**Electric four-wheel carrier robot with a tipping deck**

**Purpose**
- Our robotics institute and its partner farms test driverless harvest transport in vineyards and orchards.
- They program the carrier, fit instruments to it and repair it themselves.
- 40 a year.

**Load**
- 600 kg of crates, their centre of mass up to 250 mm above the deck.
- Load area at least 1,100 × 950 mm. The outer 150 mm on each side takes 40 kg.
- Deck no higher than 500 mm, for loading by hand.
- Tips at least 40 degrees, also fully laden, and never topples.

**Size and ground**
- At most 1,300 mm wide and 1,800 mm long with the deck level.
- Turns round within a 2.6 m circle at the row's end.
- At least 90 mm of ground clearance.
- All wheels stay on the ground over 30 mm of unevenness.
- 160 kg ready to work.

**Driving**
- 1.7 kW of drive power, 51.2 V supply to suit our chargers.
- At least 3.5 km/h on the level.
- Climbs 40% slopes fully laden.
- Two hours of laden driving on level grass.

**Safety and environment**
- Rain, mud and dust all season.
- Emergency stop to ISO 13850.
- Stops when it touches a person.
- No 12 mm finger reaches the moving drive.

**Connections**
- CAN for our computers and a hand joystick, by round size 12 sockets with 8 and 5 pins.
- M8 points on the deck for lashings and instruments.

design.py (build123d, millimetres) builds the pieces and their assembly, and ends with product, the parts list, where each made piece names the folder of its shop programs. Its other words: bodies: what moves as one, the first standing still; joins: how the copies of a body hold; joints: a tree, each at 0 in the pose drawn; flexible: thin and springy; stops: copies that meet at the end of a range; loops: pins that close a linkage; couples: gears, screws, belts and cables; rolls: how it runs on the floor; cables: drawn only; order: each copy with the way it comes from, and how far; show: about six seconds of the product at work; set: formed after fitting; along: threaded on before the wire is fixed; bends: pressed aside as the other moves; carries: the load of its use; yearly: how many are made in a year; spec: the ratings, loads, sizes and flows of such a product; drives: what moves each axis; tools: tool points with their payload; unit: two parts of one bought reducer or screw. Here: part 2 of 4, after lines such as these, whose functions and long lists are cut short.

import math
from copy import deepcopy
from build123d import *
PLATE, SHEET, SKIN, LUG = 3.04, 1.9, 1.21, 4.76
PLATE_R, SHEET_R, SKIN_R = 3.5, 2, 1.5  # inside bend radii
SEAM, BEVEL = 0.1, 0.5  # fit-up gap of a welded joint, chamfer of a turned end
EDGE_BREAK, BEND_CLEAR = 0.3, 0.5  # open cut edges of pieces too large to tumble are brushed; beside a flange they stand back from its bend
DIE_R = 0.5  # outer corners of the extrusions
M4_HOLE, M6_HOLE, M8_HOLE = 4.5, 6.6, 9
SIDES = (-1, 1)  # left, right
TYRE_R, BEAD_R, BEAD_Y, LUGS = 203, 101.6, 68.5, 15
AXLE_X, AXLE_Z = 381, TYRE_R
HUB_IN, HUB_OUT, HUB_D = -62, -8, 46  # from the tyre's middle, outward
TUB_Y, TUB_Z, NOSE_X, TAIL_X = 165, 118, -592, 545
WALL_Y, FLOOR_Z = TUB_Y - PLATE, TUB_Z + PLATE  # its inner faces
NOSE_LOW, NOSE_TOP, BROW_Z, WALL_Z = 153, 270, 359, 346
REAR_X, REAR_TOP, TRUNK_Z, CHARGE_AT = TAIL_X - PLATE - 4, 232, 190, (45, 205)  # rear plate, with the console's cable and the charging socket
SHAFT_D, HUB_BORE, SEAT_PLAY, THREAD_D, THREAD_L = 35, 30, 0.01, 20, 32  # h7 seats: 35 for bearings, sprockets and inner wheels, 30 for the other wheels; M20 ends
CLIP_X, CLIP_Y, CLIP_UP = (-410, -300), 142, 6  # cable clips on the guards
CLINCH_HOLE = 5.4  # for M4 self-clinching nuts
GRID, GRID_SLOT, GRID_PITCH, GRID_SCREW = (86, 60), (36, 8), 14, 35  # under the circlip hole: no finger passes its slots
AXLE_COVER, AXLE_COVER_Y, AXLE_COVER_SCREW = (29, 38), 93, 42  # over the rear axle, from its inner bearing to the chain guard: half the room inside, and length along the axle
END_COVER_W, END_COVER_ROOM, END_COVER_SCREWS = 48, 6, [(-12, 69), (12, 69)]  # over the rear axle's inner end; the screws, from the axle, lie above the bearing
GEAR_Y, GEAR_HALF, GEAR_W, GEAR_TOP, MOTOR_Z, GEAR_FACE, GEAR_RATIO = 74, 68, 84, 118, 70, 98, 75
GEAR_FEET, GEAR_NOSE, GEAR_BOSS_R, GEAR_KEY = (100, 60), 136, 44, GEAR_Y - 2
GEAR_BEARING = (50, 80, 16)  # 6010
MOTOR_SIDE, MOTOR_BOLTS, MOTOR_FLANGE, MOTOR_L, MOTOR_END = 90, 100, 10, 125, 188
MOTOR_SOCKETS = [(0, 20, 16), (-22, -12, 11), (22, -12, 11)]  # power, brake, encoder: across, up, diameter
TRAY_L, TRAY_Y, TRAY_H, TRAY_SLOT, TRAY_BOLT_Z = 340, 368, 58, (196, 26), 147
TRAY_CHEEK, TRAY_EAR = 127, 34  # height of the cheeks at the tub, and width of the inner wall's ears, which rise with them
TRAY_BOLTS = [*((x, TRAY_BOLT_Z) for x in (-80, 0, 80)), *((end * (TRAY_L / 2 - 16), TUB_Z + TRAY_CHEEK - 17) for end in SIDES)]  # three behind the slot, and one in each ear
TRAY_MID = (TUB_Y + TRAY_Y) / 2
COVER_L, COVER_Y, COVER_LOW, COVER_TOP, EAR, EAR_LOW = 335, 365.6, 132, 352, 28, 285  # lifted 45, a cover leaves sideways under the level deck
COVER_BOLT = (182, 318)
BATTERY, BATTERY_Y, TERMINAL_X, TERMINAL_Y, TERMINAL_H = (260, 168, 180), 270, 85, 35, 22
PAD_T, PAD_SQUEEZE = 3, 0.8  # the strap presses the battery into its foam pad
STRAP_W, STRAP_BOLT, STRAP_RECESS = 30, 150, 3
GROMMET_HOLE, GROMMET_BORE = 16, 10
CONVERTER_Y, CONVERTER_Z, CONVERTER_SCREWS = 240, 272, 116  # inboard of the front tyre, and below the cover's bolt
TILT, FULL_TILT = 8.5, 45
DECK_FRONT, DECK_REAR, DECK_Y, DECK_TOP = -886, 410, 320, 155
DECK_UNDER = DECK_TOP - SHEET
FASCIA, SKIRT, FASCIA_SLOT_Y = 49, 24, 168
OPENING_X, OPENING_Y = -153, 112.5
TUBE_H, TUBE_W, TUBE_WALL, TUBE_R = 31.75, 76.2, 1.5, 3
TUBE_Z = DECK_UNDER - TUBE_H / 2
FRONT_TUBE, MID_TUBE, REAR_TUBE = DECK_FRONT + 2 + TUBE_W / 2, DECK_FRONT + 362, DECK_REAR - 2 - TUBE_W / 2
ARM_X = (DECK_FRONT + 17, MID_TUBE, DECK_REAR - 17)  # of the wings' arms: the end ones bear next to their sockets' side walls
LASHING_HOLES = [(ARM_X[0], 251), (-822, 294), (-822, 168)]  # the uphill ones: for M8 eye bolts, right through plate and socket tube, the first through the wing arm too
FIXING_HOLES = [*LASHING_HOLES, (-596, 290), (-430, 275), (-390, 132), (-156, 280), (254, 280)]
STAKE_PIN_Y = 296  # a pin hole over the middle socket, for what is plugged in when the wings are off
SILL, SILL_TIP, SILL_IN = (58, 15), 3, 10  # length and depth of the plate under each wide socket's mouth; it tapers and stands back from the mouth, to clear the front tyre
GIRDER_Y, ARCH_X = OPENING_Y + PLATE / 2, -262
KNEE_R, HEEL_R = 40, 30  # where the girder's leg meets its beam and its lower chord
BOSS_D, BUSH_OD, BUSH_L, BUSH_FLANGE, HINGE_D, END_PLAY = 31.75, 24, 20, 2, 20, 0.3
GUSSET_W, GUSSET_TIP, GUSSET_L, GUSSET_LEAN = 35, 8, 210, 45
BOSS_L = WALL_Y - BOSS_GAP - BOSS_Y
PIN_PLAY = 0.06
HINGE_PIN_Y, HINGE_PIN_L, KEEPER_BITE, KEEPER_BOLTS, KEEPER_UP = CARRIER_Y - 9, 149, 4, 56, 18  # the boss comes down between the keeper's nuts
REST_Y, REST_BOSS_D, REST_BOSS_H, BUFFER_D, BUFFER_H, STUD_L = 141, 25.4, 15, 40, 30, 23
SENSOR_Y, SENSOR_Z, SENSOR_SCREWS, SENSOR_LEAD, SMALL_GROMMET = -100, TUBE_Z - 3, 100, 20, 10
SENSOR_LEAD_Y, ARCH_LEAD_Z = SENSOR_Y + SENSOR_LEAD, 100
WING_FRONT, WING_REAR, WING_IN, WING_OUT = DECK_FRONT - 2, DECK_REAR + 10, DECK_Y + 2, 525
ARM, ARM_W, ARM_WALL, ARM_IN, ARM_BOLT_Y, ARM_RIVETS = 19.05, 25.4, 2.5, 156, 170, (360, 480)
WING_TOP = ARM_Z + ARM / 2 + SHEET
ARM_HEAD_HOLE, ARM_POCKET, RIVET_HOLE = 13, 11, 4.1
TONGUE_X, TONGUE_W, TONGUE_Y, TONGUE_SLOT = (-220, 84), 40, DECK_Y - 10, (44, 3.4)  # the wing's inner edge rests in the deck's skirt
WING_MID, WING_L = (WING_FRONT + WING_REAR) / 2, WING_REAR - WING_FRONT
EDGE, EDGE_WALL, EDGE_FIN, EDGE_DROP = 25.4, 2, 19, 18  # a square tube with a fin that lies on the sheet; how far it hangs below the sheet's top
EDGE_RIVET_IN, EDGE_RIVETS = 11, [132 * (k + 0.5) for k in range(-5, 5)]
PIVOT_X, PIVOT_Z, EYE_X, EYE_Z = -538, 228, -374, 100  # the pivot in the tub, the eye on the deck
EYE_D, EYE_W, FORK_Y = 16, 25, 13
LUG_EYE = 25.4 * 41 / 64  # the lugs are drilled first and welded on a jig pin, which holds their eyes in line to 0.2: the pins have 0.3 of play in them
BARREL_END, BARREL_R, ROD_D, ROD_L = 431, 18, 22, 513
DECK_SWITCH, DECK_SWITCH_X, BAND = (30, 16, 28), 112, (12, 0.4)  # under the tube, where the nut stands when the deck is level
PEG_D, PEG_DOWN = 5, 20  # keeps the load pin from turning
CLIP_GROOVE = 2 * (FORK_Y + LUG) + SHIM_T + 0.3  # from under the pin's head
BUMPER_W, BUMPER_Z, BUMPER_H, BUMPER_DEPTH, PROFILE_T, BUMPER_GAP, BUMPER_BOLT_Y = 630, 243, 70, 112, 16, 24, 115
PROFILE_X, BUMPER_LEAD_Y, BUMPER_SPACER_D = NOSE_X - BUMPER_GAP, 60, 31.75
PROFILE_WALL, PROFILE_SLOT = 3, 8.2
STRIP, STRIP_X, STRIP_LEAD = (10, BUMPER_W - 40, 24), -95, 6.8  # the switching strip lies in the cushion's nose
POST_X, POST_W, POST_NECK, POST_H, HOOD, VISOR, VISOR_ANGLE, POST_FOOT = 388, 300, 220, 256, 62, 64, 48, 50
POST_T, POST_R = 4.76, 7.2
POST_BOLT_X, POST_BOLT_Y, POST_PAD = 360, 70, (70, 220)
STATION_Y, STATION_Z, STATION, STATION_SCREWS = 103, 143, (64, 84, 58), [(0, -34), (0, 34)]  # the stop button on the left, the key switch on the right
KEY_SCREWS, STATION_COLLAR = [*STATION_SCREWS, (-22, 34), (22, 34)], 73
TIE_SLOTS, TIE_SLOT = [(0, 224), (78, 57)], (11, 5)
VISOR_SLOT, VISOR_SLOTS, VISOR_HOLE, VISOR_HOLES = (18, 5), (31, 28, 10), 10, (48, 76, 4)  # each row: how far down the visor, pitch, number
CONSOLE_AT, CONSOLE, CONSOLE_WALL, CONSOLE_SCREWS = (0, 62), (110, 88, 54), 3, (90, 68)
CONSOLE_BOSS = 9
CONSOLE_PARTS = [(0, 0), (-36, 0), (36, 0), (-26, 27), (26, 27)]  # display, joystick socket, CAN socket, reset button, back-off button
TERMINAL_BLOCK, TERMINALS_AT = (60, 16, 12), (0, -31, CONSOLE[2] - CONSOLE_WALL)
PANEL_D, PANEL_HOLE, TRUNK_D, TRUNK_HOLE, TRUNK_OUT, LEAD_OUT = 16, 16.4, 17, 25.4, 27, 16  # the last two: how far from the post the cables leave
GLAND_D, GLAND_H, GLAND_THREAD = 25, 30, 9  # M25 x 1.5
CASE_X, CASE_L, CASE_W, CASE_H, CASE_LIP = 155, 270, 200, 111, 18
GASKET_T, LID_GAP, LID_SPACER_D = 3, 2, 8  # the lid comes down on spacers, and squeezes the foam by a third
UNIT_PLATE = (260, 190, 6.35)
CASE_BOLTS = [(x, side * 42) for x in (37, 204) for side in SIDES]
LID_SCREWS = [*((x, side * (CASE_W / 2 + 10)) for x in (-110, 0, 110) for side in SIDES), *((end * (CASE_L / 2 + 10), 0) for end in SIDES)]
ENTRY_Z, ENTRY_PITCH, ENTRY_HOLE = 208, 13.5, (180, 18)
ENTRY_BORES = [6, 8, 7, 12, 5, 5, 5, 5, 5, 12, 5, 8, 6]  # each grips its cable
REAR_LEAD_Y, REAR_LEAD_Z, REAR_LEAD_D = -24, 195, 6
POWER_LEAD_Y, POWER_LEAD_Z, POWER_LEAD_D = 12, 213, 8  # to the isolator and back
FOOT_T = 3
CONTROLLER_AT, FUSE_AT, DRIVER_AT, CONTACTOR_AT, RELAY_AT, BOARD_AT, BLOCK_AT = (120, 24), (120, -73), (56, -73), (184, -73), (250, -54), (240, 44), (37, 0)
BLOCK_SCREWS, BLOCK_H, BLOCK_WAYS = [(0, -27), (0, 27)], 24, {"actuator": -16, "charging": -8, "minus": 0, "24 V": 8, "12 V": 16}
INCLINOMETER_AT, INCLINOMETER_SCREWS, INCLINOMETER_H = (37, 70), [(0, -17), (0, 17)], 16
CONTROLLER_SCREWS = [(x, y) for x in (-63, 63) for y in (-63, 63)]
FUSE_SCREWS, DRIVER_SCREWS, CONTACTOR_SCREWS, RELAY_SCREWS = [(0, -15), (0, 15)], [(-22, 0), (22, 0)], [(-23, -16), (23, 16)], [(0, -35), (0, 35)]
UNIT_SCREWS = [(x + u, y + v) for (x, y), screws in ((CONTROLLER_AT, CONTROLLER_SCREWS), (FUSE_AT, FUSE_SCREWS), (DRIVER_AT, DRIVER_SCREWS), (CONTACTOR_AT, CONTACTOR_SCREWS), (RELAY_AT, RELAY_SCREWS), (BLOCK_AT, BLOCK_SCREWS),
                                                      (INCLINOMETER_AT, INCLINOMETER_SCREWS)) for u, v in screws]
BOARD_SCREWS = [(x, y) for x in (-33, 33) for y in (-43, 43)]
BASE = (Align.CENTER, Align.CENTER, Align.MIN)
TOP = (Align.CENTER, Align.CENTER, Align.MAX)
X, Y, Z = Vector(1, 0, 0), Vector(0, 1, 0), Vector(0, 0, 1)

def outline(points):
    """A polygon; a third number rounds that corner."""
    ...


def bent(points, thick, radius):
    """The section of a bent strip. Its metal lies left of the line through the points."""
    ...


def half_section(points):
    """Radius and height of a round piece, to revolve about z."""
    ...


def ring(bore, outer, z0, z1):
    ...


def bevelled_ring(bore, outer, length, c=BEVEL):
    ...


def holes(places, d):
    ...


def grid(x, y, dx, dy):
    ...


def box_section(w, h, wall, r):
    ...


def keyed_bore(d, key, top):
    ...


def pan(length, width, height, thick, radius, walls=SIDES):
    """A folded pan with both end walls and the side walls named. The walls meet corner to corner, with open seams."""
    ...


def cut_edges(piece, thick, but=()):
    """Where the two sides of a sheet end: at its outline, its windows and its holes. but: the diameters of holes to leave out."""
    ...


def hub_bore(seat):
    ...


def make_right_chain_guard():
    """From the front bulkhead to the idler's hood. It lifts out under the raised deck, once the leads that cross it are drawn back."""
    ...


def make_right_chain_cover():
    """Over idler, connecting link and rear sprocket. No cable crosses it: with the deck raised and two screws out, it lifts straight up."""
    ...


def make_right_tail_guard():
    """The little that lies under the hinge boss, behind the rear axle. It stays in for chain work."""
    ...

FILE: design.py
def make_axle_cover():  # keeps fingers off the rear axle; it stands on the tub's floor
    half, length = AXLE_COVER
    high, foot = AXLE_Z - FLOOR_Z + half, AXLE_COVER_SCREW + 8
    with BuildPart() as cover:
        section = bent([(-foot, 0), (-half, 0), (-half, high), (half, high), (half, 0), (foot, 0)], SKIN, SKIN_R)
        extrude(Plane.XZ * section, length / 2, both=True)
        extrude(holes([(k * AXLE_COVER_SCREW, 0) for k in SIDES], CLINCH_HOLE), SKIN, mode=Mode.SUBTRACT)
    return cover.part


def make_axle_end_cover():
    """Its foot lies on z = 0, and y is up from the axle."""
    with BuildPart() as cover:
        section = bent([(-24, END_COVER_ROOM), (28, END_COVER_ROOM), (40, 0), (77, 0)], SKIN, SKIN_R)
        extrude(Plane.YZ * section, END_COVER_W / 2, both=True)
        extrude(holes(END_COVER_SCREWS, M4_HOLE), SKIN, mode=Mode.SUBTRACT)
    return cover.part


def make_drain_grid():  # closes the hole that the front axles' circlips go in through
    with BuildPart() as cover:
        with BuildSketch():
            RectangleRounded(*GRID, 6)
            add(holes([(k * GRID_SCREW, 0) for k in SIDES], M4_HOLE), mode=Mode.SUBTRACT)
            with GridLocations(1, GRID_PITCH, 1, 3):
                SlotOverall(*GRID_SLOT, mode=Mode.SUBTRACT)
        extrude(amount=SHEET)
    return cover.part


def make_cable_clip():
    with BuildPart() as clip:
        Box(19, 19, 2, align=BASE)
        extrude(Plane.YZ * holes([(0, CLIP_UP)], 9.6), 4, both=True)
        extrude(Plane.YZ * holes([(0, CLIP_UP)], 7), 4, both=True, mode=Mode.SUBTRACT)
    return clip.part


def left_hand(piece):
    with BuildPart() as mirrored:
        add(piece)
        mirror(about=Plane.XZ, mode=Mode.REPLACE)
    return mirrored.part


def make_left_chain_guard():
    return left_hand(make_right_chain_guard())


def make_left_chain_cover():
    return left_hand(make_right_chain_cover())


def make_left_tail_guard():
    return left_hand(make_right_tail_guard())


# Wheels

def make_tyre():
    def both_sides(half):
        return [*half, *((r, -z, *edge) for r, z, *edge in half[::-1])]

    carcass = both_sides([(BEAD_R, 57), (BEAD_R, BEAD_Y), (115, BEAD_Y), (117.5, BEAD_Y + 2), (132, 83, 24), (152, 83.5), (153, 85), (156, 85), (157, 82.5), (185, 72, 22), (190, 30, 80)])
    air = both_sides([(BEAD_R - 1, 57), (112, 57), (134, 75), (152, 73), (172, 58), (181, 25)])
    tread = both_sides([(150, 60), (159, 84.5), (187, 84.5), (197, 77), (201, 52), (TYRE_R, 14)])
    spine = [(88, -46, 20), (70, -46, 18), (46, -27, 17), (20, 7, 19), (-5, 40, 22)]  # of a lug: across the tyre, along it, width
    with BuildPart() as lug:
        foot = Plane((148, 0, 0), x_dir=Z, z_dir=X)
        extrude(foot * outline([*((z, -along - width / 2 - 4) for z, along, width in spine), *((z, width / 2 + 4 - along) for z, along, width in spine[::-1])]), 59)
        draft([face for face in lug.faces() if abs(face.normal_at().Y) > 0.3], foot, 4)
        revolve(half_section(tread), Axis.Z, mode=Mode.INTERSECT)
        extrude(Plane.XZ.offset(-spine[0][1]) * outline([(162, 87), (163, 82), (183, 79), (192, 87)]), 2.5, both=True, mode=Mode.SUBTRACT)  # the sipe in its shoulder
    lugs = [(lug.part.mirror(Plane.XY) if k % 2 else deepcopy(lug.part)).rotate(Axis.Z, k * 180 / LUGS - 102) for k in range(2 * LUGS)]
    with BuildPart() as tyre:
        revolve(half_section(carcass), Axis.Z)
        add(lugs)
        revolve(half_section(air), Axis.Z, mode=Mode.SUBTRACT)
    return tyre.part


def make_rim(bore, hub, root):
    """root: the radius at the axle's shoulder, which the hub's chamfer clears."""
    r, big, c = bore / 2, hub / 2, root + 0.1
    outer = [(118.5, BEAD_Y + 9), (117.5, BEAD_Y + 2), (115, BEAD_Y), (BEAD_R, BEAD_Y), (BEAD_R, 49), (88, 39)]
    inner = [(85.8, 40), (99.4, 50), (99.4, BEAD_Y), (101, BEAD_Y + 2.2), (114, BEAD_Y + 2.2), (115.5, BEAD_Y + 3.5), (116.3, BEAD_Y + 9)]
    with BuildPart() as rim:
        revolve(half_section([*outer, *((r, -z) for r, z in (*outer[::-1], *inner[::-1])), *inner]), Axis.Z)
        revolve(half_section([(20, -22), (86.5, -22), (86.5, -5), (82.5, -5), (82, -14), (78, -18), (big + 4, -18), (20, -11)]), Axis.Z)  # the disc, welded to the hub
        revolve(half_section([(r + c, HUB_IN), (big - 1, HUB_IN), (big, HUB_IN + 1), (big, HUB_OUT - 1), (big - 1, HUB_OUT), (r + BEVEL, HUB_OUT), (r, HUB_OUT - BEVEL), (r, HUB_IN + c)]), Axis.Z)
        extrude(hub_bore(bore), 70, both=True, mode=Mode.SUBTRACT)
        with Locations(Rot(0, 0, 40) * Pos(93, 0, 44) * Rot(0, -30, 0)):
            Cylinder(4, 28, align=BASE)  # valve
    return rim.part


# Gearmotor: bought units, drawn with their working parts. The gearbox's three stages are drawn as one pinion shaft and one wheel

def make_gearbox_case():
    low = FLOOR_Z - AXLE_Z
    with BuildPart() as case:
        extrude(Plane.XZ * outline([(-GEAR_HALF, low), (GEAR_HALF, low), (GEAR_HALF, GEAR_TOP - 5, 8), (-GEAR_HALF, GEAR_TOP - 5, 22)]), GEAR_W / 2, both=True)
        with Locations(*[(x, 0, GEAR_TOP) for x in (-34, 44)]):
            Box(26, GEAR_W - 8, 6, align=TOP)  # mounting pads
        extrude(Plane.XZ * outline([(-GEAR_NOSE, MOTOR_Z, 8), (-50, MOTOR_Z), (-50, GEAR_TOP - 5), (-GEAR_NOSE, GEAR_TOP - 5, 20)]), 30, both=True)  # oil chamber
        with Locations((34 - GEAR_NOSE, 0, GEAR_TOP)):
            Box(26, 52, 6, align=TOP)
        with BuildSketch(*[Plane.XZ.offset(y) for y in (GEAR_W / 2 - 8, -GEAR_W / 2)]):
            with Locations((0, MOTOR_Z + 12)):
                RectangleRounded(108, 38, 10)
        extrude(amount=8, mode=Mode.SUBTRACT)
        Cylinder(GEAR_BOSS_R, GEAR_W + 8, rotation=(90, 0, 0))
        extrude(Plane.YZ.offset(-GEAR_HALF - 5) * holes([(0, MOTOR_Z)], 56), 10)
        extrude(Plane.YZ.offset(GEAR_HALF) * holes([(0, MOTOR_Z)], 72), GEAR_FACE - GEAR_HALF)
        with BuildSketch(Plane.YZ.offset(GEAR_FACE)):
            with Locations((0, MOTOR_Z)):
                RectangleRounded(MOTOR_SIDE, MOTOR_SIDE, 9)
                with PolarLocations(MOTOR_BOLTS / 2, 4, 45):
                    Circle(3, mode=Mode.SUBTRACT)
        extrude(amount=-12)
        for r, half in ((58, 22), (GEAR_BEARING[1] / 2, GEAR_W / 2 - 2), (GEAR_BEARING[0] / 2 + 0.1, GEAR_W)):  # wheel room, bearing seats, seals
            Cylinder(r, 2 * half, rotation=(90, 0, 0), mode=Mode.SUBTRACT)
        for d, x0, x1 in ((20.1, -62, 0), (40, -48, 48), (30.1, 0, GEAR_FACE), (70, GEAR_FACE - 4, GEAR_FACE)):
            extrude(Plane.YZ.offset(x0) * holes([(0, MOTOR_Z)], d), x1 - x0, mode=Mode.SUBTRACT)
        extrude(Plane.XY.offset(low) * holes(grid(0, 0, *GEAR_FEET), 8), 16, mode=Mode.SUBTRACT)
    return case.part


def make_gearbox_wheel():
    r, shoulder = GEAR_BEARING[0] / 2, GEAR_W / 2 - 2 - GEAR_BEARING[2] - 0.1
    half = [(52.3, 3.5), (54, 8), (54, 15), (29, 15), (29, shoulder), (r, shoulder), (r, GEAR_W / 2 + 4.5), (SHAFT_D / 2 + 1, GEAR_W / 2 + 4.5), (SHAFT_D / 2, GEAR_W / 2 + 3.5)]
    with BuildPart() as wheel:
        revolve(half_section([*((x, -z) for x, z in half[::-1]), (51.8, 0), *half]), Axis.Z)
        extrude(hub_bore(SHAFT_D), GEAR_W, both=True, mode=Mode.SUBTRACT)
    return wheel.part


def make_gearbox_bearing():
    bore, outer, wide = GEAR_BEARING
    with BuildPart() as bearing:
        revolve(bevelled_ring(bore + 0.1, outer, wide, 1), Axis.Z)
    return bearing.part


def make_gearbox_pinion():
    with BuildPart() as pinion:
        revolve(half_section([(0, -159.9), (10, -159.9), (10, -145.9), (15, -145.9), (15, -120), (18, -118), (18, -78), (15, -76), (15, -56), (19, -56), (19, -50.1), (15, -50.1), (15, -4), (0, -4)]), Axis.Z)
        extrude(keyed_bore(19, 6, 12.3), -38, mode=Mode.SUBTRACT)
    return pinion.part


def make_motor_housing():
    with BuildPart() as housing:
        with BuildSketch():
            RectangleRounded(MOTOR_SIDE, MOTOR_SIDE, 9)
            with PolarLocations(MOTOR_BOLTS / 2, 4, 45):
                Circle(M6_HOLE / 2, mode=Mode.SUBTRACT)
        extrude(amount=MOTOR_FLANGE)
        revolve(half_section([(0, -3), (34, -3), (34.95, -2), (34.95, 0), (40, 0), (40, MOTOR_L), (0, MOTOR_L)]), Axis.Z)
        revolve(half_section([(0, -3), (9.55, -3), (9.55, 14), (36, 14), (36, 113), (7.05, 113), (7.05, MOTOR_L), (0, MOTOR_L)]), Axis.Z, mode=Mode.SUBTRACT)
    return housing.part


def make_motor_stator():
    with BuildPart() as stator:
        revolve(half_section([(24, 18), (34, 18), (34, 28), (36, 28), (36, 99), (34, 99), (34, 109), (24, 109), (24, 99), (22.5, 99), (22.5, 28), (24, 28)]), Axis.Z)
    return stator.part


def make_motor_rotor():
    with BuildPart() as rotor:
        revolve(half_section([(0, -36), (8.7, -36), (9.49, -35), (9.49, 14.1), (12, 14.1), (12, 28), (22, 28), (22, 99), (12, 99), (12, 112.9), (7, 112.9), (7, 176), (0, 176)]), Axis.Z)
        with Locations((9, 0, -20)):
            Box(6, 6, 28)  # its fitted key
        revolve(ring(14, 62, 131, 137), Axis.Z)  # brake disc
        revolve(ring(14, 32, 166, 176), Axis.Z)  # encoder ring
    return rotor.part


def make_motor_brake():
    with BuildPart() as brake:
        revolve(half_section([(12, 125), (38, 125), (38, 161), (12, 161), (12, 137.2), (32, 137.2), (32, 130.8), (12, 130.8)]), Axis.Z)
    return brake.part


def make_motor_encoder():
    with BuildPart() as reader:
        with Locations((26.5, 0, 161)):
            Box(20, 30, 16, align=BASE)
    return reader.part


def make_motor_cap():
    with BuildPart() as cap:
        revolve(half_section([(40, 117), (43, 117), (43, MOTOR_END, 5), (0, MOTOR_END), (0, MOTOR_END - 3), (40, MOTOR_END - 3)]), Axis.Z)
        for across, up, d in MOTOR_SOCKETS:  # keyed round sockets
            with Locations((across, up, MOTOR_END)):
                Cylinder(d / 2, 8, align=BASE)
        extrude(Plane.XZ.offset(-41) * holes([(0, 150)], 10), -9)  # the brake's hand release, which latches when it is pulled up
        with Locations((0, 50, 132)):
            Box(12, 4, 50)
    return cap.part


# Battery boxes

def make_battery_tray(brushed=True):
    """Floor, slotted rail and inner wall, whose two ears are bolted high on the tub. A cheek is welded into each end."""
    wide, half = TRAY_Y - TUB_Y, TRAY_L / 2
    ear = [(half, -1), (half, TRAY_CHEEK), (half - TRAY_EAR, TRAY_CHEEK, 8), (half - TRAY_EAR - 8, TRAY_H, 8)]
    with BuildPart() as tray:
        extrude(Plane.YZ * bent([(-wide / 2, TRAY_H), (-wide / 2, 0), (wide / 2, 0), (wide / 2, TRAY_CHEEK)], SHEET, SHEET_R), half, both=True)
        extrude(Plane.XZ * outline([(end * x, z, *corner) for end in SIDES for x, z, *corner in ear[::-end]]), wide, both=True, mode=Mode.INTERSECT)
        with BuildSketch(Plane.XZ):
            with Locations((0, TRAY_BOLT_Z - TUB_Z)):
                RectangleRounded(*TRAY_SLOT, 4)
        extrude(amount=wide, mode=Mode.SUBTRACT)
        extrude(Plane.XZ * holes([(x, z - TUB_Z) for x, z in TRAY_BOLTS], M8_HOLE), -wide, mode=Mode.SUBTRACT)
        extrude(holes([(k * STRAP_BOLT, TRAY_MID - BATTERY_Y) for k in SIDES], M6_HOLE), SHEET, mode=Mode.SUBTRACT)
        if brushed:
            chamfer(cut_edges(tray.part, SHEET), EDGE_BREAK)
    return tray.part


def make_tray_cheek():  # it hangs floor and rail from the ear; its clipped lower corners drain the tray
    """x runs outward from the tub, and y up from the tray's underside."""
    inner, outer, clip = SHEET + SEAM, TRAY_Y - TUB_Y - SHEET - SEAM, 6
    with BuildPart() as cheek:
        extrude(outline([(inner + clip, SHEET), (outer - clip, SHEET), (outer, SHEET + clip), (outer, TRAY_H), (outer - 70, TRAY_H, 40), (inner + 20, TRAY_CHEEK, 20), (inner, TRAY_CHEEK), (inner, SHEET + clip)]), SHEET / 2, both=True)
    return cheek.part


COVER_MID = (COVER_LOW + COVER_TOP) / 2


def make_battery_cover():
    """Its outer face lies on z = 0, and y is up."""
    deep, bend = COVER_Y - TUB_Y, SKIN + SKIN_R
    with BuildPart() as cover:
        add(pan(COVER_L, COVER_TOP - COVER_LOW, deep - bend, SKIN, SKIN_R, walls=[1]))
        ear = bent([(COVER_L / 2 + EAR, deep), (COVER_L / 2 - SKIN, deep), (COVER_L / 2 - SKIN, deep - bend - 5)], SKIN, SKIN_R)
        ear = extrude(Plane.XZ.offset(COVER_MID - EAR_LOW) * ear, WALL_Z - EAR_LOW, dir=Y)
        mirror(ear, Plane.YZ)
        extrude(Plane.XY.offset(deep) * holes([(k * COVER_BOLT[0], COVER_BOLT[1] - COVER_MID) for k in SIDES], M8_HOLE), -SKIN, mode=Mode.SUBTRACT)
        nuts = [(CONVERTER_Z - COVER_MID, COVER_Y - CONVERTER_Y + k * CONVERTER_SCREWS / 2) for k in SIDES]
        extrude(Plane.YZ * holes(nuts, CLINCH_HOLE), COVER_L, both=True, mode=Mode.SUBTRACT)
    return cover.part


def make_battery():
    with BuildPart() as battery:
        Box(*BATTERY, align=BASE)
        fillet(battery.edges().filter_by(Axis.Z), 8)
        with Locations((0, 0, BATTERY[2])):
            Box(BATTERY[0], STRAP_W + 0.4, STRAP_RECESS, align=TOP, mode=Mode.SUBTRACT)  # recess for the hold-down
        with Locations(*[(k * TERMINAL_X, TERMINAL_Y, BATTERY[2]) for k in SIDES]):
            Cylinder(11, TERMINAL_H, align=BASE)  # M8 terminals under their boots
    return battery.part


def make_battery_pad():
    with BuildPart() as pad:
        with BuildSketch():
            RectangleRounded(BATTERY[0] - 6, BATTERY[1], 8)
        extrude(amount=PAD_T)
    return pad.part


def make_battery_strap():
    x, high, foot = BATTERY[0] / 2 + SHEET_R + 0.5, PAD_T - PAD_SQUEEZE + BATTERY[2] - STRAP_RECESS, STRAP_BOLT + 12
    with BuildPart() as strap:
        section = bent([(-foot, 0), (-x, 0), (-x, high), (x, high), (x, 0), (foot, 0)], SHEET, SHEET_R)
        extrude(Plane.XZ * section, STRAP_W / 2, both=True)
        extrude(holes([(k * STRAP_BOLT, 0) for k in SIDES], M6_HOLE), SHEET, mode=Mode.SUBTRACT)
    return strap.part


def make_converter():
    with BuildPart() as converter:
        with BuildSketch():
            RectangleRounded(CONVERTER_SCREWS + 12, 48, 3)
            add(holes([(k * CONVERTER_SCREWS / 2, 0) for k in SIDES], M4_HOLE), mode=Mode.SUBTRACT)
        extrude(amount=FOOT_T)
        Box(102, 48, 9, align=BASE)
        with GridLocations(10, 1, 11, 1):
            Box(2, 48, 16, align=BASE)
    return converter.part


# Deck

def make_deck_plate(brushed=True):
    bend = SHEET + SHEET_R
    flat = DECK_Y - bend - BEND_CLEAR
    start, end = FRONT_TUBE + TUBE_W / 2 + SEAM, REAR_TUBE - TUBE_W / 2 - SEAM
    low = DECK_TOP - SKIRT
    skirt = [(start, DECK_TOP), (start, DECK_TOP - 33),  # no deeper than the socket tube here, to clear the tyre when level
             (start + 50, low, 80), (MID_TUBE - 60, low, 40), (MID_TUBE - 24, DECK_TOP - 44, 14), (MID_TUBE + 24, DECK_TOP - 44, 14), (MID_TUBE + 60, low, 40), (end, low), (end, DECK_TOP)]
    with BuildPart() as deck:
        extrude(Plane.YZ.offset(start) * bent([(DECK_Y, 100), (DECK_Y, DECK_TOP), (-DECK_Y, DECK_TOP), (-DECK_Y, 100)], SHEET, SHEET_R), end - start, dir=X)
        extrude(Plane.XZ * outline(skirt), DECK_Y + 1, both=True, mode=Mode.INTERSECT)
        with Locations((MID_TUBE, 0, DECK_TOP)):
            Box(TUBE_H + 2 * SEAM, 2 * DECK_Y, SHEET + TUBE_H + SEAM, align=TOP, mode=Mode.SUBTRACT)  # windows for the middle socket
        with Locations(*[(x, 0, WING_TOP - SHEET / 2) for x in TONGUE_X]):
            Box(TONGUE_SLOT[0], 2 * DECK_Y, TONGUE_SLOT[1], mode=Mode.SUBTRACT)
        extrude(Plane.XZ * bent([(DECK_REAR, DECK_TOP), (DECK_FRONT, DECK_TOP), (DECK_FRONT, DECK_TOP - FASCIA)], SHEET, SHEET_R), flat, both=True)
        with BuildSketch(Plane.XY.offset(DECK_UNDER)):
            add(outline([(OPENING_X, -OPENING_Y, 4), (DECK_REAR + 1, -OPENING_Y), (DECK_REAR + 1, OPENING_Y), (OPENING_X, OPENING_Y, 4)]))
            add(holes([(x, side * y) for x, y in (*FIXING_HOLES, (MID_TUBE, STAKE_PIN_Y)) for side in SIDES], M8_HOLE))
            add(holes([(x, side * ARM_BOLT_Y) for x in ARM_X for side in SIDES], ARM_HEAD_HOLE))
        extrude(amount=SHEET, mode=Mode.SUBTRACT)
        with Locations(*[(DECK_FRONT, side * FASCIA_SLOT_Y, DECK_TOP) for side in SIDES]):
            Box(18, 7, 32, align=TOP, mode=Mode.SUBTRACT)  # relief slots, which drain the zinc
        with BuildSketch(Plane.YZ.offset(DECK_FRONT)):
            add(holes([(SENSOR_Y + k * SENSOR_SCREWS / 2, SENSOR_Z) for k in SIDES], 3.2))
            add(holes([(SENSOR_LEAD_Y, SENSOR_Z)], 8))
        extrude(amount=SHEET, mode=Mode.SUBTRACT)
        if brushed:
            chamfer(cut_edges(deck.part, SHEET), EDGE_BREAK)
    return deck.part


def arm_holes(x):
    """Drilled holes are (entry, direction, diameter, depth). The arm's bolt goes in through the wide upper one, and clamps the lower walls of arm and tube."""
    return [hole for side in SIDES for hole in (((x, side * ARM_BOLT_Y, TUBE_H / 2), -Z, ARM_HEAD_HOLE, 6), ((x, side * ARM_BOLT_Y, -TUBE_H / 2), Z, M6_HOLE, 6))]


def through_both_walls(places, height):
    return [((x, y, up * height / 2), -up * Z, M8_HOLE, 5) for x, y in places for up in SIDES]


FRONT_TUBE_HOLES = [*arm_holes(ARM_X[0] - FRONT_TUBE), ((-TUBE_W / 2, SENSOR_LEAD_Y, SENSOR_Z - TUBE_Z), X, 8, 6), ((TUBE_W / 2, SENSOR_LEAD_Y, SENSOR_Z - TUBE_Z), -X, SMALL_GROMMET, 6),
                    *(((-TUBE_W / 2, SENSOR_Y + k * SENSOR_SCREWS / 2, SENSOR_Z - TUBE_Z), X, 6, 6) for k in SIDES),
                    *through_both_walls([(x - FRONT_TUBE, side * y) for x, y in LASHING_HOLES for side in SIDES], TUBE_H)]
MID_TUBE_HOLES = [*arm_holes(0), *(((0, side * REST_Y, -TUBE_H / 2), Z, 10, 6) for side in SIDES), *through_both_walls([(0, side * STAKE_PIN_Y) for side in SIDES], TUBE_H)]
REAR_TUBE_HOLES = [*arm_holes(ARM_X[2] - REAR_TUBE), *(((POST_BOLT_X - REAR_TUBE, side * POST_BOLT_Y, up * TUBE_H / 2), -up * Z, d, 6) for side in SIDES for up, d in ((1, M8_HOLE), (-1, 22)))]  # the post's nuts go in from below
ARM_L = WING_OUT - ARM_IN
ARM_HOLES = [*(((0, ARM_BOLT_Y - ARM_IN, up * ARM / 2), -up * Z, d, 5) for up, d in ((1, ARM_POCKET), (-1, M6_HOLE))), *(((0, y - ARM_IN, ARM / 2), -Z, RIVET_HOLE, 5) for y in ARM_RIVETS),
             *through_both_walls([(0, LASHING_HOLES[0][1] - ARM_IN)], ARM)]
EDGE_HOLES = [((x, -EDGE_RIVET_IN, EDGE_WALL), -Z, RIVET_HOLE, 5) for x in EDGE_RIVETS]


def drilled(section, way, length, drillings, brushed=True):
    with BuildPart() as bar:
        extrude(section, length, dir=way)
        if brushed:
            chamfer([edge for end in bar.faces().filter_by(Axis((0, 0, 0), way)) for edge in end.edges()], EDGE_BREAK)  # the sawn ends
        for entry, along, d, depth in drillings:
            with Locations(Plane(entry, z_dir=along)):
                Cylinder(d / 2, depth, align=BASE, mode=Mode.SUBTRACT)
    return bar.part


def socket_tube(width, drillings):
    return drilled(Plane.XZ.offset(DECK_Y) * box_section(width, TUBE_H, TUBE_WALL, TUBE_R), Y, 2 * DECK_Y, drillings)


def make_front_socket_tube():
    return socket_tube(TUBE_W, FRONT_TUBE_HOLES)


def make_middle_socket_tube():
    return socket_tube(TUBE_H, MID_TUBE_HOLES)


def make_rear_socket_tube():
    return socket_tube(TUBE_W, REAR_TUBE_HOLES)


def make_socket_sill():  # it keeps the socket's floor flat under the wing's arm
    """x runs across the mouth from its outer side, and y = 0 is the tube's underside."""
    length, deep = SILL
    with BuildPart() as sill:
        extrude(outline([(0, 0), (0, -deep, 2), (10, -deep, 10), (36, -6.5, 40), (length, -SILL_TIP), (length, 0)]), PLATE / 2, both=True)
    return sill.part


def make_deck_girder(brushed=True):
    front, rear = FRONT_TUBE + TUBE_W / 2 + SEAM, REAR_TUBE - TUBE_W / 2 - SEAM
    notch, tube_low = TUBE_H / 2 + SEAM, DECK_UNDER - TUBE_H
    with BuildPart() as girder:
        with BuildSketch():
            add(outline([(front, DECK_UNDER), (front, tube_low), (MID_TUBE - 60, 88, 100), (-276, 88, KNEE_R), (-258, -8, 12), (28, -32, 28), (160, 115, 40), (rear, tube_low), (rear, DECK_UNDER),
                         (MID_TUBE + notch, DECK_UNDER), (MID_TUBE + notch, tube_low - SEAM), (MID_TUBE - notch, tube_low - SEAM), (MID_TUBE - notch, DECK_UNDER)]))
            add(outline([(-221, 117, 10), (-207, 28, HEEL_R), (10, 30, 20), (92, 117, 10)]), mode=Mode.SUBTRACT)  # between leg, lower chord and strut
            Circle(BOSS_D / 2 + SEAM, mode=Mode.SUBTRACT)
        extrude(amount=PLATE / 2, both=True)
        if brushed:
            chamfer(cut_edges(girder.part, PLATE), EDGE_BREAK)
    return girder.part


def make_hinge_gusset():  # one on each face of a girder's strut: they carry the deck's side load to the hinge boss
    root = BOSS_D / 2
    with BuildPart() as gusset:
        extrude(outline([(root, 0), (GUSSET_L, 0), (GUSSET_L, GUSSET_TIP, 4), (root + 30, GUSSET_W, 40), (root, GUSSET_W)]), PLATE / 2, both=True)
    return gusset.part


def make_post_pad():  # spreads the post's foot over the thin tube
    with BuildPart() as pad:
        with BuildSketch():
            RectangleRounded(*POST_PAD, 4)
            add(holes([(POST_BOLT_X - REAR_TUBE, side * POST_BOLT_Y) for side in SIDES], M8_HOLE), mode=Mode.SUBTRACT)
        extrude(amount=PLATE)
    return pad.part


def make_deck_arch():
    y = OPENING_Y
    with BuildPart() as arch:
        with BuildSketch():
            add(outline([(-y, DECK_UNDER), (-y, 38), (20 - y, 38), (-55, 68, 40), (55, 68, 40), (y - 20, 38), (y, 38), (y, DECK_UNDER)]))
            add(holes([(side * SENSOR_LEAD_Y, ARCH_LEAD_Z) for side in SIDES], GROMMET_HOLE), mode=Mode.SUBTRACT)  # cable way and zinc drain
        extrude(amount=PLATE / 2, both=True)
    return arch.part

def make_rod_lug():
    front, rear, top = MID_TUBE + TUBE_H / 2 + SEAM - EYE_X, ARCH_X - PLATE / 2 - EYE_X, DECK_UNDER - EYE_Z
    with BuildPart() as lug:
        with BuildSketch():
            add(outline([(front, top), (front, top - 30), (-40, 10, 20), (-16, -24, 20), (rear, -24), (rear, top)]))
            Circle(LUG_EYE / 2, mode=Mode.SUBTRACT)
        extrude(amount=LUG / 2, both=True)
    return lug.part


def make_hinge_boss():
    with BuildPart() as boss:
        revolve(bevelled_ring(BUSH_OD, BOSS_D, BOSS_L), Axis.Z)
    return boss.part


def make_hinge_bush():
    r, big, end = HINGE_D / 2, BUSH_OD / 2, BUSH_L - BUSH_FLANGE
    with BuildPart() as bush:
        revolve(half_section([(r + 0.6, -BUSH_FLANGE), (14, -BUSH_FLANGE), (14, 0), (big, 0), (big, end - 0.6), (big - 0.6, end), (r, end), (r, 0.6 - BUSH_FLANGE)]), Axis.Z)
    return bush.part


KEEPER_SLOT = TUB_Y - HINGE_PIN_Y  # from the pin's inner end
KEEPER_GAP, KEEPER_CLEAR, SLOT_R, HINGE_PIN_R = 0.25, 0.5, 0.762, (HINGE_D - PIN_PLAY) / 2


def make_hinge_pin():
    r = HINGE_PIN_R
    with BuildPart() as pin:
        revolve(half_section([(0, 0), (r - 1, 0), (r, 2), (r, HINGE_PIN_L - 1), (r - 1, HINGE_PIN_L), (0, HINGE_PIN_L)]), Axis.Z)
        floor, left, right = HINGE_D / 2 - KEEPER_BITE, KEEPER_SLOT - KEEPER_GAP, KEEPER_SLOT + LUG + KEEPER_GAP
        extrude(Plane.XZ * outline([(floor, left, SLOT_R), (HINGE_D, left), (HINGE_D, right), (floor, right, SLOT_R)]), HINGE_D, both=True, mode=Mode.SUBTRACT)
    return pin.part


def make_keeper_plate():
    with BuildPart() as keeper:
        with BuildSketch():
            RectangleRounded(KEEPER_BOLTS + 22, 2 * (KEEPER_UP - HINGE_D / 2 + KEEPER_BITE - KEEPER_CLEAR), 3)
            add(holes([(k * KEEPER_BOLTS / 2, 0) for k in SIDES], M6_HOLE), mode=Mode.SUBTRACT)
        extrude(amount=LUG)
    return keeper.part


def make_rest_boss():
    r, high = REST_BOSS_D / 2, REST_BOSS_H
    with BuildPart() as boss:
        revolve(half_section([(4 + BEVEL, 0), (r - BEVEL, 0), (r, BEVEL), (r, high - BEVEL), (r - BEVEL, high), (4, high), (4, BEVEL)]), Axis.Z)  # tapped M8
    return boss.part


def make_rest_buffer():
    with BuildPart() as buffer:
        Cylinder(BUFFER_D / 2, BUFFER_H, align=BASE)
        Cylinder(4, STUD_L, align=TOP)
    return buffer.part


def make_obstacle_sensor():
    with BuildPart() as sensor:
        with BuildSketch():
            RectangleRounded(SENSOR_SCREWS + 16, 21, 3)
            add(holes([(k * SENSOR_SCREWS / 2, 0) for k in SIDES], M4_HOLE), mode=Mode.SUBTRACT)
        extrude(amount=FOOT_T)
        with BuildSketch():
            RectangleRounded(SENSOR_SCREWS - 12, 21, 3)
        extrude(amount=8)
        extrude(Plane.XY.offset(8) * holes([(-30, 0), (0, 0), (30, 0)], 13), -1, mode=Mode.SUBTRACT)  # windows
        extrude(holes([(-SENSOR_LEAD, 0)], 7.6), -12)  # the rubber sleeve of its lead
    return sensor.part


# Wings

def make_right_wing(brushed=True):
    inner = WING_IN + SHEET + SHEET_R + BEND_CLEAR
    with BuildPart() as wing:
        ends = bent([(WING_REAR, WING_TOP - 22), (WING_REAR, WING_TOP), (WING_FRONT, WING_TOP), (WING_FRONT, WING_TOP - 22)], SHEET, SHEET_R)
        extrude(Plane.XZ.offset(-inner) * ends, WING_OUT - inner, dir=Y)
        lip = bent([(WING_IN + 20, WING_TOP), (WING_IN, WING_TOP), (WING_IN, WING_TOP - 12)], SHEET, SHEET_R)
        gaps = sorted([*((x, ARM_W / 2 + 6) for x in ARM_X), *((x, TONGUE_W / 2 + 4) for x in TONGUE_X)])
        for (x0, after), (x1, before) in zip(gaps, gaps[1:]):
            extrude(Plane.YZ.offset(x0 + after) * lip, x1 - before - x0 - after, dir=X)
        for x0, x1 in ((x - TONGUE_W / 2, x + TONGUE_W / 2) for x in TONGUE_X):
            extrude(Plane.XY.offset(WING_TOP) * outline([(x0, TONGUE_Y, 6), (x1, TONGUE_Y, 6), (x1, WING_IN + 20), (x0, WING_IN + 20)]), -SHEET)
        rivets = [*((x, y) for x in ARM_X for y in ARM_RIVETS), *((WING_MID + x, WING_OUT - EDGE_RIVET_IN) for x in EDGE_RIVETS)]
        extrude(Plane.XY.offset(WING_TOP) * holes(rivets, RIVET_HOLE + 0.2), -SHEET, mode=Mode.SUBTRACT)  # with room for the powder coat
        if brushed:
            chamfer(cut_edges(wing.part, SHEET), EDGE_BREAK)
    return wing.part


def make_left_wing(brushed=True):
    return left_hand(make_right_wing(brushed))


def make_wing_arm():
    return drilled(Plane.XZ * box_section(ARM_W, ARM, ARM_WALL, TUBE_R), Y, ARM_L, ARM_HOLES, brushed=False)


EDGE_SECTION = [(0, -EDGE_DROP, DIE_R), (EDGE, -EDGE_DROP, DIE_R), (EDGE, EDGE - EDGE_DROP, DIE_R), (0, EDGE - EDGE_DROP, DIE_R), (0, EDGE_WALL),
                (-EDGE_FIN, EDGE_WALL, DIE_R), (-EDGE_FIN, 0, DIE_R), (0, 0)]  # from the sheet's upper edge
EDGE_BORE = [(EDGE / 2 + u * (EDGE / 2 - EDGE_WALL), EDGE / 2 - EDGE_DROP + v * (EDGE / 2 - EDGE_WALL)) for u, v in ((-1, -1), (1, -1), (1, 1), (-1, 1))]


def make_wing_edge():
    with BuildSketch(Plane.YZ.offset(-WING_L / 2)) as section:
        add(outline(EDGE_SECTION))
        add(outline(EDGE_BORE), mode=Mode.SUBTRACT)
    return drilled(section.sketch, X, WING_L, EDGE_HOLES)


# Actuator: a bought unit, along x from its pivot

def make_actuator_body():
    with BuildPart() as body:
        extrude(Plane.XZ * outline([(26, -42, 5), (84, -42, 5), (84, 24, 5), (60, 66, 4), (-16, 66, 4), (-16, 27, 4), (26, 27)]), 30, both=True)
        chamfer(body.faces().filter_by(Axis.Y).edges(), 2)
        with BuildSketch(Plane.XZ):
            add(outline([(-15, -15, 14.9), (30, -15), (30, 15), (-15, 15, 14.9)]))
            Circle(EYE_D / 2, mode=Mode.SUBTRACT)
        extrude(amount=EYE_W / 2, both=True)
        extrude(Plane.XZ * holes([(42, 43)], 26), 36)  # the worm wheel's bearing cap
        extrude(Plane.XZ * holes([(42, 43)], 11), 42)
        extrude(Plane.XY.offset(66) * (Pos(8, 0) * hexagon(6)), -10, mode=Mode.SUBTRACT)  # hand drive, which a key reaches ahead of the level deck
        revolve(outline([(84, 0), (84, BARREL_R), (BARREL_END - 20, BARREL_R), (BARREL_END - 20, 21), (BARREL_END - 2, 21), (BARREL_END, 19), (BARREL_END, ROD_D / 2 + 0.05),
                         (86, ROD_D / 2 + 0.05), (86, 6), (BARREL_END - 30, 6), (BARREL_END - 30, 0)]), Axis.X)  # tube, wiper cap and screw
    return body.part


def make_actuator_motor():
    with BuildPart() as motor:
        revolve(half_section([(0, 0), (27, 0), (27, 8), (26, 8), (26, 100, 7), (9, 100), (9, 105), (0, 105)]), Axis.Z)
    return motor.part


def make_actuator_breather():
    with BuildPart() as plug:
        extrude(hexagon(14), 5)
        Cylinder(5.5, 11, align=BASE)
    return plug.part


def make_deck_switch():
    with BuildPart() as switch:
        Box(*DECK_SWITCH, align=TOP)
        Cylinder(BARREL_R, DECK_SWITCH[0], rotation=(0, 90, 0), mode=Mode.SUBTRACT)
    return switch.part


def make_switch_band():
    _, wide, deep = DECK_SWITCH
    foot = Vector(wide / 2, -deep)
    touch = foot.normalized().rotate(Axis.Z, math.degrees(math.acos(BARREL_R / foot.length))) * BARREL_R
    with BuildPart() as band:
        with BuildSketch(Plane.YZ):
            Circle(BARREL_R)
            add(outline([(-foot.X, foot.Y), (foot.X, foot.Y), (touch.X, touch.Y), (-touch.X, touch.Y)]))
            inside = faces()[0]
            offset(amount=BAND[1])
            add(inside, mode=Mode.SUBTRACT)
        extrude(amount=BAND[0] / 2, both=True)
    return band.part


def make_actuator_rod():
    with BuildPart() as rod:
        revolve(outline([(-ROD_L, 6.1), (-ROD_L, ROD_D / 2), (-12, ROD_D / 2), (-12, 0), (-60, 0), (-60, 6.1)]), Axis.X)
        with BuildSketch(Plane.XZ):
            Circle(16)
            Circle(EYE_D / 2, mode=Mode.SUBTRACT)
        extrude(amount=EYE_W / 2, both=True)
    return rod.part


PIN_R = (EYE_D - PIN_PLAY) / 2
CLIP_R, CLIP_W, PIN_HEAD_R, PIN_HEAD_H, PIN_L = 7.6, 1.1, 22.225 / 2, 4, CLIP_GROOVE + 5  # groove for DIN 471, 16 x 1


def make_actuator_pin():
    with BuildPart() as pin:
        revolve(half_section([(0, -PIN_HEAD_H), (PIN_HEAD_R, -PIN_HEAD_H), (PIN_HEAD_R, 0), (PIN_R, 0), (PIN_R, PIN_L - 1), (PIN_R - 1, PIN_L), (0, PIN_L)]), Axis.Z)
        revolve(ring(2 * CLIP_R, EYE_D, CLIP_GROOVE, CLIP_GROOVE + CLIP_W), Axis.Z, mode=Mode.SUBTRACT)
    return pin.part


def make_load_pin():
    with BuildPart() as pin:
        add(make_actuator_pin())
        Cylinder(13, 22, align=TOP)  # its amplifier
        with BuildSketch():
            SlotCenterPoint((0, -PEG_DOWN / 2), (0, 0), 14)
        extrude(amount=-PIN_HEAD_H)
        extrude(holes([(0, -PEG_DOWN)], PEG_D), LUG - 0.5)
    return pin.part


def circlip(groove_d, outer, thick):
    with BuildPart() as clip:
        revolve(ring(groove_d, outer, 0, thick), Axis.Z, 340)
    return clip.part


# Bumper

def t_slot(z, half, mouth):
    """Up the profile's back, round one slot."""
    lip = PROFILE_T - PROFILE_WALL
    side = [(PROFILE_T, mouth / 2), (lip, mouth / 2), (lip, half), (PROFILE_WALL, half)]
    return [(x, z + up * h) for up in SIDES for x, h in side[::-up]]


PROFILE_SECTION = [(0, -BUMPER_H / 2, DIE_R), (PROFILE_T, -BUMPER_H / 2, DIE_R), *t_slot(-27, 5, 5.2), *t_slot(0, 7, PROFILE_SLOT), *t_slot(27, 5, 5.2), (PROFILE_T, BUMPER_H / 2, DIE_R), (0, BUMPER_H / 2, DIE_R)]
PROFILE_CHAMBERS = [[(PROFILE_WALL, z - 5), (PROFILE_T - PROFILE_WALL, z - 5), (PROFILE_T - PROFILE_WALL, z + 5), (PROFILE_WALL, z + 5)] for z in (-14.5, 14.5)]
PROFILE_HOLES = [((0, BUMPER_LEAD_Y, 0), X, 7, PROFILE_WALL + 2)]
SLOT_NUT, SLOT_NUT_NOSE = (22, 13.5, 4.5), 2.5  # length, width and thickness behind the slot's lips; what stands between them


def make_bumper_profile():
    with BuildSketch(Plane.XZ.offset(BUMPER_W / 2)) as section:
        add(outline(PROFILE_SECTION))
        for chamber in PROFILE_CHAMBERS:
            add(outline(chamber), mode=Mode.SUBTRACT)
    return drilled(section.sketch, Y, BUMPER_W, PROFILE_HOLES)


def make_slot_nut():
    with BuildPart() as nut:
        Box(*SLOT_NUT, align=TOP)
        Box(SLOT_NUT[0], PROFILE_SLOT - 0.3, SLOT_NUT_NOSE, align=BASE)
        Cylinder(4, 2 * SLOT_NUT[2], mode=Mode.SUBTRACT)
    return nut.part


def make_bumper_cushion():
    half = BUMPER_H / 2
    with BuildPart() as cushion:
        extrude(Plane.XZ * outline([(0, -half), (0, half), (-BUMPER_DEPTH, 15, 10), (-BUMPER_DEPTH, -22, 8)]), BUMPER_W / 2, both=True)
        fillet([e for e in cushion.faces().filter_by(Axis.Y).edges() if e.center().X < -1], 6)
        add(make_bumper_strip(), mode=Mode.SUBTRACT)
    return cushion.part


def make_bumper_strip():
    with BuildPart() as strip:
        with Locations((STRIP_X, 0, 0)):
            Box(*STRIP)
        extrude(Plane.YZ.offset(STRIP_X) * holes([(BUMPER_LEAD_Y, 0)], STRIP_LEAD), PROFILE_T + 6 - STRIP_X)  # the moulded sleeve of its lead
    return strip.part


def make_bumper_spacer():
    with BuildPart() as spacer:
        revolve(bevelled_ring(M8_HOLE, BUMPER_SPACER_D, BUMPER_GAP), Axis.Z)
    return spacer.part


# Control post

def make_control_post(brushed=True):
    tilt, visor = math.radians(TILT), math.radians(VISOR_ANGLE)
    section = bent([(-POST_FOOT * math.cos(tilt), POST_FOOT * math.sin(tilt)), (0, 0), (0, POST_H), (HOOD, POST_H), (HOOD + VISOR * math.cos(visor), POST_H - VISOR * math.sin(visor))], POST_T, POST_R)
    neck, wide = POST_NECK / 2, POST_W / 2
    with BuildPart() as post:
        extrude(Plane.XZ * section, wide, both=True)
        extrude(Plane.YZ * outline([(-neck, -1), (neck, -1), (neck, 15), (wide, 38, 20), (wide, 300), (-wide, 300), (-wide, 38, 20), (-neck, 15)]), 150, both=True, mode=Mode.INTERSECT)
        screws = [*((side * STATION_Y + y, STATION_Z + z) for side, places in zip(SIDES, (STATION_SCREWS, KEY_SCREWS)) for y, z in places), *grid(*CONSOLE_AT, *CONSOLE_SCREWS)]
        with BuildSketch(Plane.YZ):
            add(holes(screws, M4_HOLE))
            with Locations(*TIE_SLOTS):
                SlotOverall(*TIE_SLOT, rotation=90)
        extrude(amount=-POST_T, mode=Mode.SUBTRACT)
        extrude(Plane.XY.rotated((0, TILT, 0)) * holes([(POST_BOLT_X - POST_X, side * POST_BOLT_Y) for side in SIDES], M8_HOLE), POST_T + 1, mode=Mode.SUBTRACT)
        with BuildSketch(Plane((HOOD, 0, POST_H)).rotated((0, VISOR_ANGLE, 0))):
            with Locations((VISOR_SLOTS[0], 0)):
                with GridLocations(1, VISOR_SLOTS[1], 1, VISOR_SLOTS[2]):
                    SlotOverall(*VISOR_SLOT, rotation=90)
            with Locations((VISOR_HOLES[0], 0)):
                with GridLocations(1, VISOR_HOLES[1], 1, VISOR_HOLES[2]):
                    Circle(VISOR_HOLE / 2)
        extrude(amount=POST_T, mode=Mode.SUBTRACT)
        if brushed:
            chamfer(cut_edges(post.part, POST_T), EDGE_BREAK)
    return post.part


def console_room():
    with BuildSketch() as room:
        RectangleRounded(CONSOLE[0] - 2 * CONSOLE_WALL, CONSOLE[1] - 2 * CONSOLE_WALL, 7)
        add(holes(grid(0, 0, *CONSOLE_SCREWS), 16), mode=Mode.SUBTRACT)
    return room.sketch


def console_rim():
    """What the gasket covers: all but the four bosses that the screws clamp."""
    with BuildSketch() as rim:
        RectangleRounded(*CONSOLE[:2], 10)
        add(console_room(), mode=Mode.SUBTRACT)
        add(holes(grid(0, 0, *CONSOLE_SCREWS), CONSOLE_BOSS), mode=Mode.SUBTRACT)
    return rim.sketch


def make_console_gasket():
    with BuildPart() as gasket:
        extrude(console_rim(), GASKET_T, dir=Z)
    return gasket.part


def make_console():
    wide, high, deep = CONSOLE
    with BuildPart() as console:
        with BuildSketch():
            RectangleRounded(wide, high, 10)
        extrude(amount=deep)
        fillet(console.edges().group_by(Axis.Z)[-1], 4)
        extrude(console_room(), deep - CONSOLE_WALL, dir=Z, mode=Mode.SUBTRACT)
        extrude(console_rim(), LID_GAP, dir=Z, mode=Mode.SUBTRACT)
        extrude(holes(grid(0, 0, *CONSOLE_SCREWS), 3.3), 16, mode=Mode.SUBTRACT)
        extrude(holes(CONSOLE_PARTS, PANEL_HOLE), deep, mode=Mode.SUBTRACT)
        extrude(Plane.XZ * holes([(0, TRUNK_OUT)], TRUNK_HOLE), -high, mode=Mode.SUBTRACT)
        extrude(Plane.YZ * holes([(0, LEAD_OUT)], GROMMET_HOLE), wide, both=True, mode=Mode.SUBTRACT)
    return console.part


def panel_part(face_d, face_h):  # the sealing ring that it is sold with is drawn as part of its flange
    """A round part with an M16 x 1 neck, for a 16 mm panel hole."""
    with BuildPart() as part:
        revolve(half_section([(0, -24), (7, -24), (7, -12), (PANEL_D / 2, -12), (PANEL_D / 2, 0), (face_d / 2, 0), (face_d / 2, face_h - 1), (face_d / 2 - 1, face_h), (0, face_h)]), Axis.Z)
    return part.part


def make_socket(pins):
    with BuildPart() as socket:
        add(panel_part(22, 10))
        with BuildSketch(Plane.XY.offset(10)):
            Circle(7)
            with PolarLocations(4.2, pins):
                Circle(0.6, mode=Mode.SUBTRACT)
            with Locations((0, 7)):
                Rectangle(2, 3, mode=Mode.SUBTRACT)  # its key
        extrude(amount=-7, mode=Mode.SUBTRACT)
    return socket.part


def make_charging_socket():
    """Plus, minus and pilot are sleeves, sunk in holes that no finger or tool bridges."""
    with BuildPart() as socket:
        add(panel_part(22, 10))
        with BuildSketch(Plane.XY.offset(10)):
            with PolarLocations(5, 3):
                Circle(1.5)
            with Locations((0, 9)):
                Rectangle(2, 4)  # its keyway
        extrude(amount=-8, mode=Mode.SUBTRACT)
    return socket.part


def make_charging_cap():
    with BuildPart() as cap:
        revolve(half_section([(11, 2), (13, 2), (13, 12, 1.5), (0, 12), (0, 10), (11, 10)]), Axis.Z)
    return cap.part


def make_push_button():
    with BuildPart() as button:
        add(panel_part(19, 3))
        Cylinder(6, 4.5, align=BASE)
    return button.part


def make_terminal_block():
    with BuildPart() as block:
        Box(*TERMINAL_BLOCK, align=TOP)
    return block.part


def make_key_station():
    with BuildPart() as station:
        add(make_stop_box())
        extrude(holes(KEY_SCREWS, 4), 10, mode=Mode.SUBTRACT)
        with Locations((0, 0, STATION_COLLAR)):
            Box(2.5, 20, 20, align=BASE)  # its key
    return station.part


def make_stop_box():
    wide, high, deep = STATION
    with BuildPart() as box:
        with BuildSketch():
            RectangleRounded(wide, high, 6)
        extrude(amount=deep)
        fillet(box.edges().group_by(Axis.Z)[-1], 3)
        extrude(holes(STATION_SCREWS, 4), 10, mode=Mode.SUBTRACT)
        Cylinder(14.5, STATION_COLLAR, align=BASE)
        extrude(Plane.XZ * holes([(0, LEAD_OUT)], 15), high / 2 + 10)  # cable gland
    return box.part


def make_stop_head():
    with BuildPart() as head:
        revolve(half_section([(0, 0), (11, 0), (11, 10), (20, 12), (20, 23, 5), (0, 27)]), Axis.Z)
    return head.part


# Electronics

CASE_STANDOFFS = [(BOARD_AT[0] - CASE_X + x, BOARD_AT[1] + y) for x, y in BOARD_SCREWS]


def make_electronics_case():
    """Floor and sides. The two ends and the flange are welded on all round."""
    half, high = CASE_W / 2, CASE_H - SHEET
    with BuildPart() as case:
        extrude(Plane.YZ * bent([(-half, high), (-half, 0), (half, 0), (half, high)], SHEET, SHEET_R), CASE_L / 2, both=True)
        extrude(holes([(x - CASE_X, y) for x, y in CASE_BOLTS], M6_HOLE), SHEET, mode=Mode.SUBTRACT)
    return case.part


def case_end():
    half = CASE_W / 2 - SHEET - SEAM
    return outline([(-half, SHEET, SHEET_R), (half, SHEET, SHEET_R), (half, CASE_H - SHEET), (-half, CASE_H - SHEET)])


def make_case_front():
    with BuildPart() as end:
        with BuildSketch():
            add(case_end())
            with Locations((0, ENTRY_Z - FLOOR_Z)):
                SlotOverall(*ENTRY_HOLE, mode=Mode.SUBTRACT)
        extrude(amount=SHEET)
    return end.part


def make_case_back():
    leads = [(side * y, z - FLOOR_Z) for side in SIDES for y, z in ((REAR_LEAD_Y, REAR_LEAD_Z), (POWER_LEAD_Y, POWER_LEAD_Z))]
    with BuildPart() as end:
        with BuildSketch():
            add(case_end())
            add(holes([(0, TRUNK_Z - FLOOR_Z)], GLAND_D), mode=Mode.SUBTRACT)
            add(holes(leads, GROMMET_HOLE), mode=Mode.SUBTRACT)
        extrude(amount=SHEET)
    return end.part


def make_case_flange():
    """One closed frame, so that the gasket lies on metal all round."""
    with BuildPart() as flange:
        with BuildSketch():
            add(lid_outline(CLINCH_HOLE))
            RectangleRounded(CASE_L - 2 * SHEET, CASE_W - 2 * SHEET, 1, mode=Mode.SUBTRACT)
        extrude(amount=SHEET)
    return flange.part


def make_unit_plate():
    """It carries the units and spreads their heat. Four bolts from below clamp the case between it and the tub, with sealant round each."""
    with BuildPart() as plate:
        with BuildSketch():
            RectangleRounded(*UNIT_PLATE[:2], 4)
            for places, d in ((UNIT_SCREWS, 4), (CASE_BOLTS, 6)):  # tapped
                add(holes([(x - CASE_X, y) for x, y in places], d), mode=Mode.SUBTRACT)
            add(holes(CASE_STANDOFFS, 4.2), mode=Mode.SUBTRACT)
        extrude(amount=UNIT_PLATE[2])
    return plate.part


def lid_outline(hole):
    with BuildSketch() as lid:
        RectangleRounded(CASE_L + 2 * CASE_LIP, CASE_W + 2 * CASE_LIP, CASE_LIP)
        add(holes(LID_SCREWS, hole), mode=Mode.SUBTRACT)
    return lid.sketch


def make_case_gasket():
    with BuildPart() as gasket:
        with BuildSketch():
            add(lid_outline(LID_SPACER_D))
            RectangleRounded(CASE_L - 4, CASE_W - 4, 3, mode=Mode.SUBTRACT)
        extrude(amount=GASKET_T)
    return gasket.part


def make_case_lid():
    with BuildPart() as lid:
        extrude(lid_outline(M4_HOLE), SHEET)
    return lid.part


ENTRY_Y = [(k - (len(ENTRY_BORES) - 1) / 2) * ENTRY_PITCH for k in range(len(ENTRY_BORES))]


def make_entry_grommet():
    with BuildPart() as grommet:
        for grow, z0, z1 in ((0, 0, SHEET), (3, -2.5, 0), (3, SHEET, SHEET + 2.5)):
            with BuildSketch(Plane.XY.offset(z0)):
                SlotOverall(ENTRY_HOLE[0] + grow, ENTRY_HOLE[1] + grow)
                for y, d in zip(ENTRY_Y, ENTRY_BORES):
                    add(holes([(y, 0)], d), mode=Mode.SUBTRACT)
            extrude(amount=z1 - z0)
    return grommet.part


def grommet(hole, bore, panel):
    r, lip = hole / 2, hole / 2 + min(1.25, hole / 10)
    with BuildPart() as part:
        revolve(half_section([(bore / 2, -2.5), (r - 0.5, -2.5), (lip, -0.5), (lip, 0), (r, 0), (r, panel), (lip, panel), (lip, panel + 0.5), (r - 0.5, panel + 2.5), (bore / 2, panel + 2.5)]), Axis.Z)
    return part.part


def make_cable_gland():  # its seal and sealing ring are drawn as part of it
    with BuildPart() as gland:
        revolve(half_section([(0, -GLAND_THREAD), (GLAND_D / 2, -GLAND_THREAD), (GLAND_D / 2, 0), (12.9, 0), (12.9, 12), (14.5, 12), (14.5, GLAND_H, 4), (0, GLAND_H)]), Axis.Z)
        for z in (0, 12):
            extrude(Plane.XY.offset(z) * hexagon(30), 7.2)
        Cylinder(TRUNK_D / 2, 2 * GLAND_H, mode=Mode.SUBTRACT)
    return gland.part


def footed(length, width, screws):
    with BuildSketch() as foot:
        RectangleRounded(length, width, 3)
        add(holes(screws, M4_HOLE), mode=Mode.SUBTRACT)
    return foot.sketch


CONTROLLER_POSTS = [(-48, y) for y in (-45, -22, 22, 45)]  # plus, left motor, right motor, minus


def make_motor_controller():
    with BuildPart() as controller:
        extrude(footed(140, 140, CONTROLLER_SCREWS), FOOT_T)
        Box(140, 112, 26, align=BASE)
        with Locations(*[(0, side * 63, 0) for side in SIDES]):
            with GridLocations(8, 1, 14, 1):
                Box(2, 14, 22, align=BASE)  # fins
        with Locations(*CONTROLLER_POSTS):
            Box(22, 18, 40, align=BASE)
        with Locations((55, -20), (55, 25)):
            Box(12, 36, 36, align=BASE)  # encoder and signal plugs: CAN, RS232, USB
    return controller.part


def make_main_fuse():
    with BuildPart() as fuse:
        extrude(footed(66, 42, FUSE_SCREWS), FOOT_T)
        Box(66, 20, 18, align=BASE)
        with Locations((-25, 0), (25, 0)):
            Cylinder(7, 32, align=BASE)
    return fuse.part


def make_fuse_block():
    with BuildPart() as block:
        extrude(footed(22, 64, BLOCK_SCREWS), FOOT_T)
        Box(22, 44, BLOCK_H, align=BASE)
    return block.part


def make_inclinometer():
    with BuildPart() as sensor:
        extrude(footed(22, 44, INCLINOMETER_SCREWS), FOOT_T)
        Box(22, 24, INCLINOMETER_H, align=BASE)
    return sensor.part


def make_reversing_driver():
    with BuildPart() as driver:
        extrude(footed(54, 42, DRIVER_SCREWS), FOOT_T)
        Box(34, 42, 24, align=BASE)
        Box(12, 38, 34, align=BASE)
    return driver.part
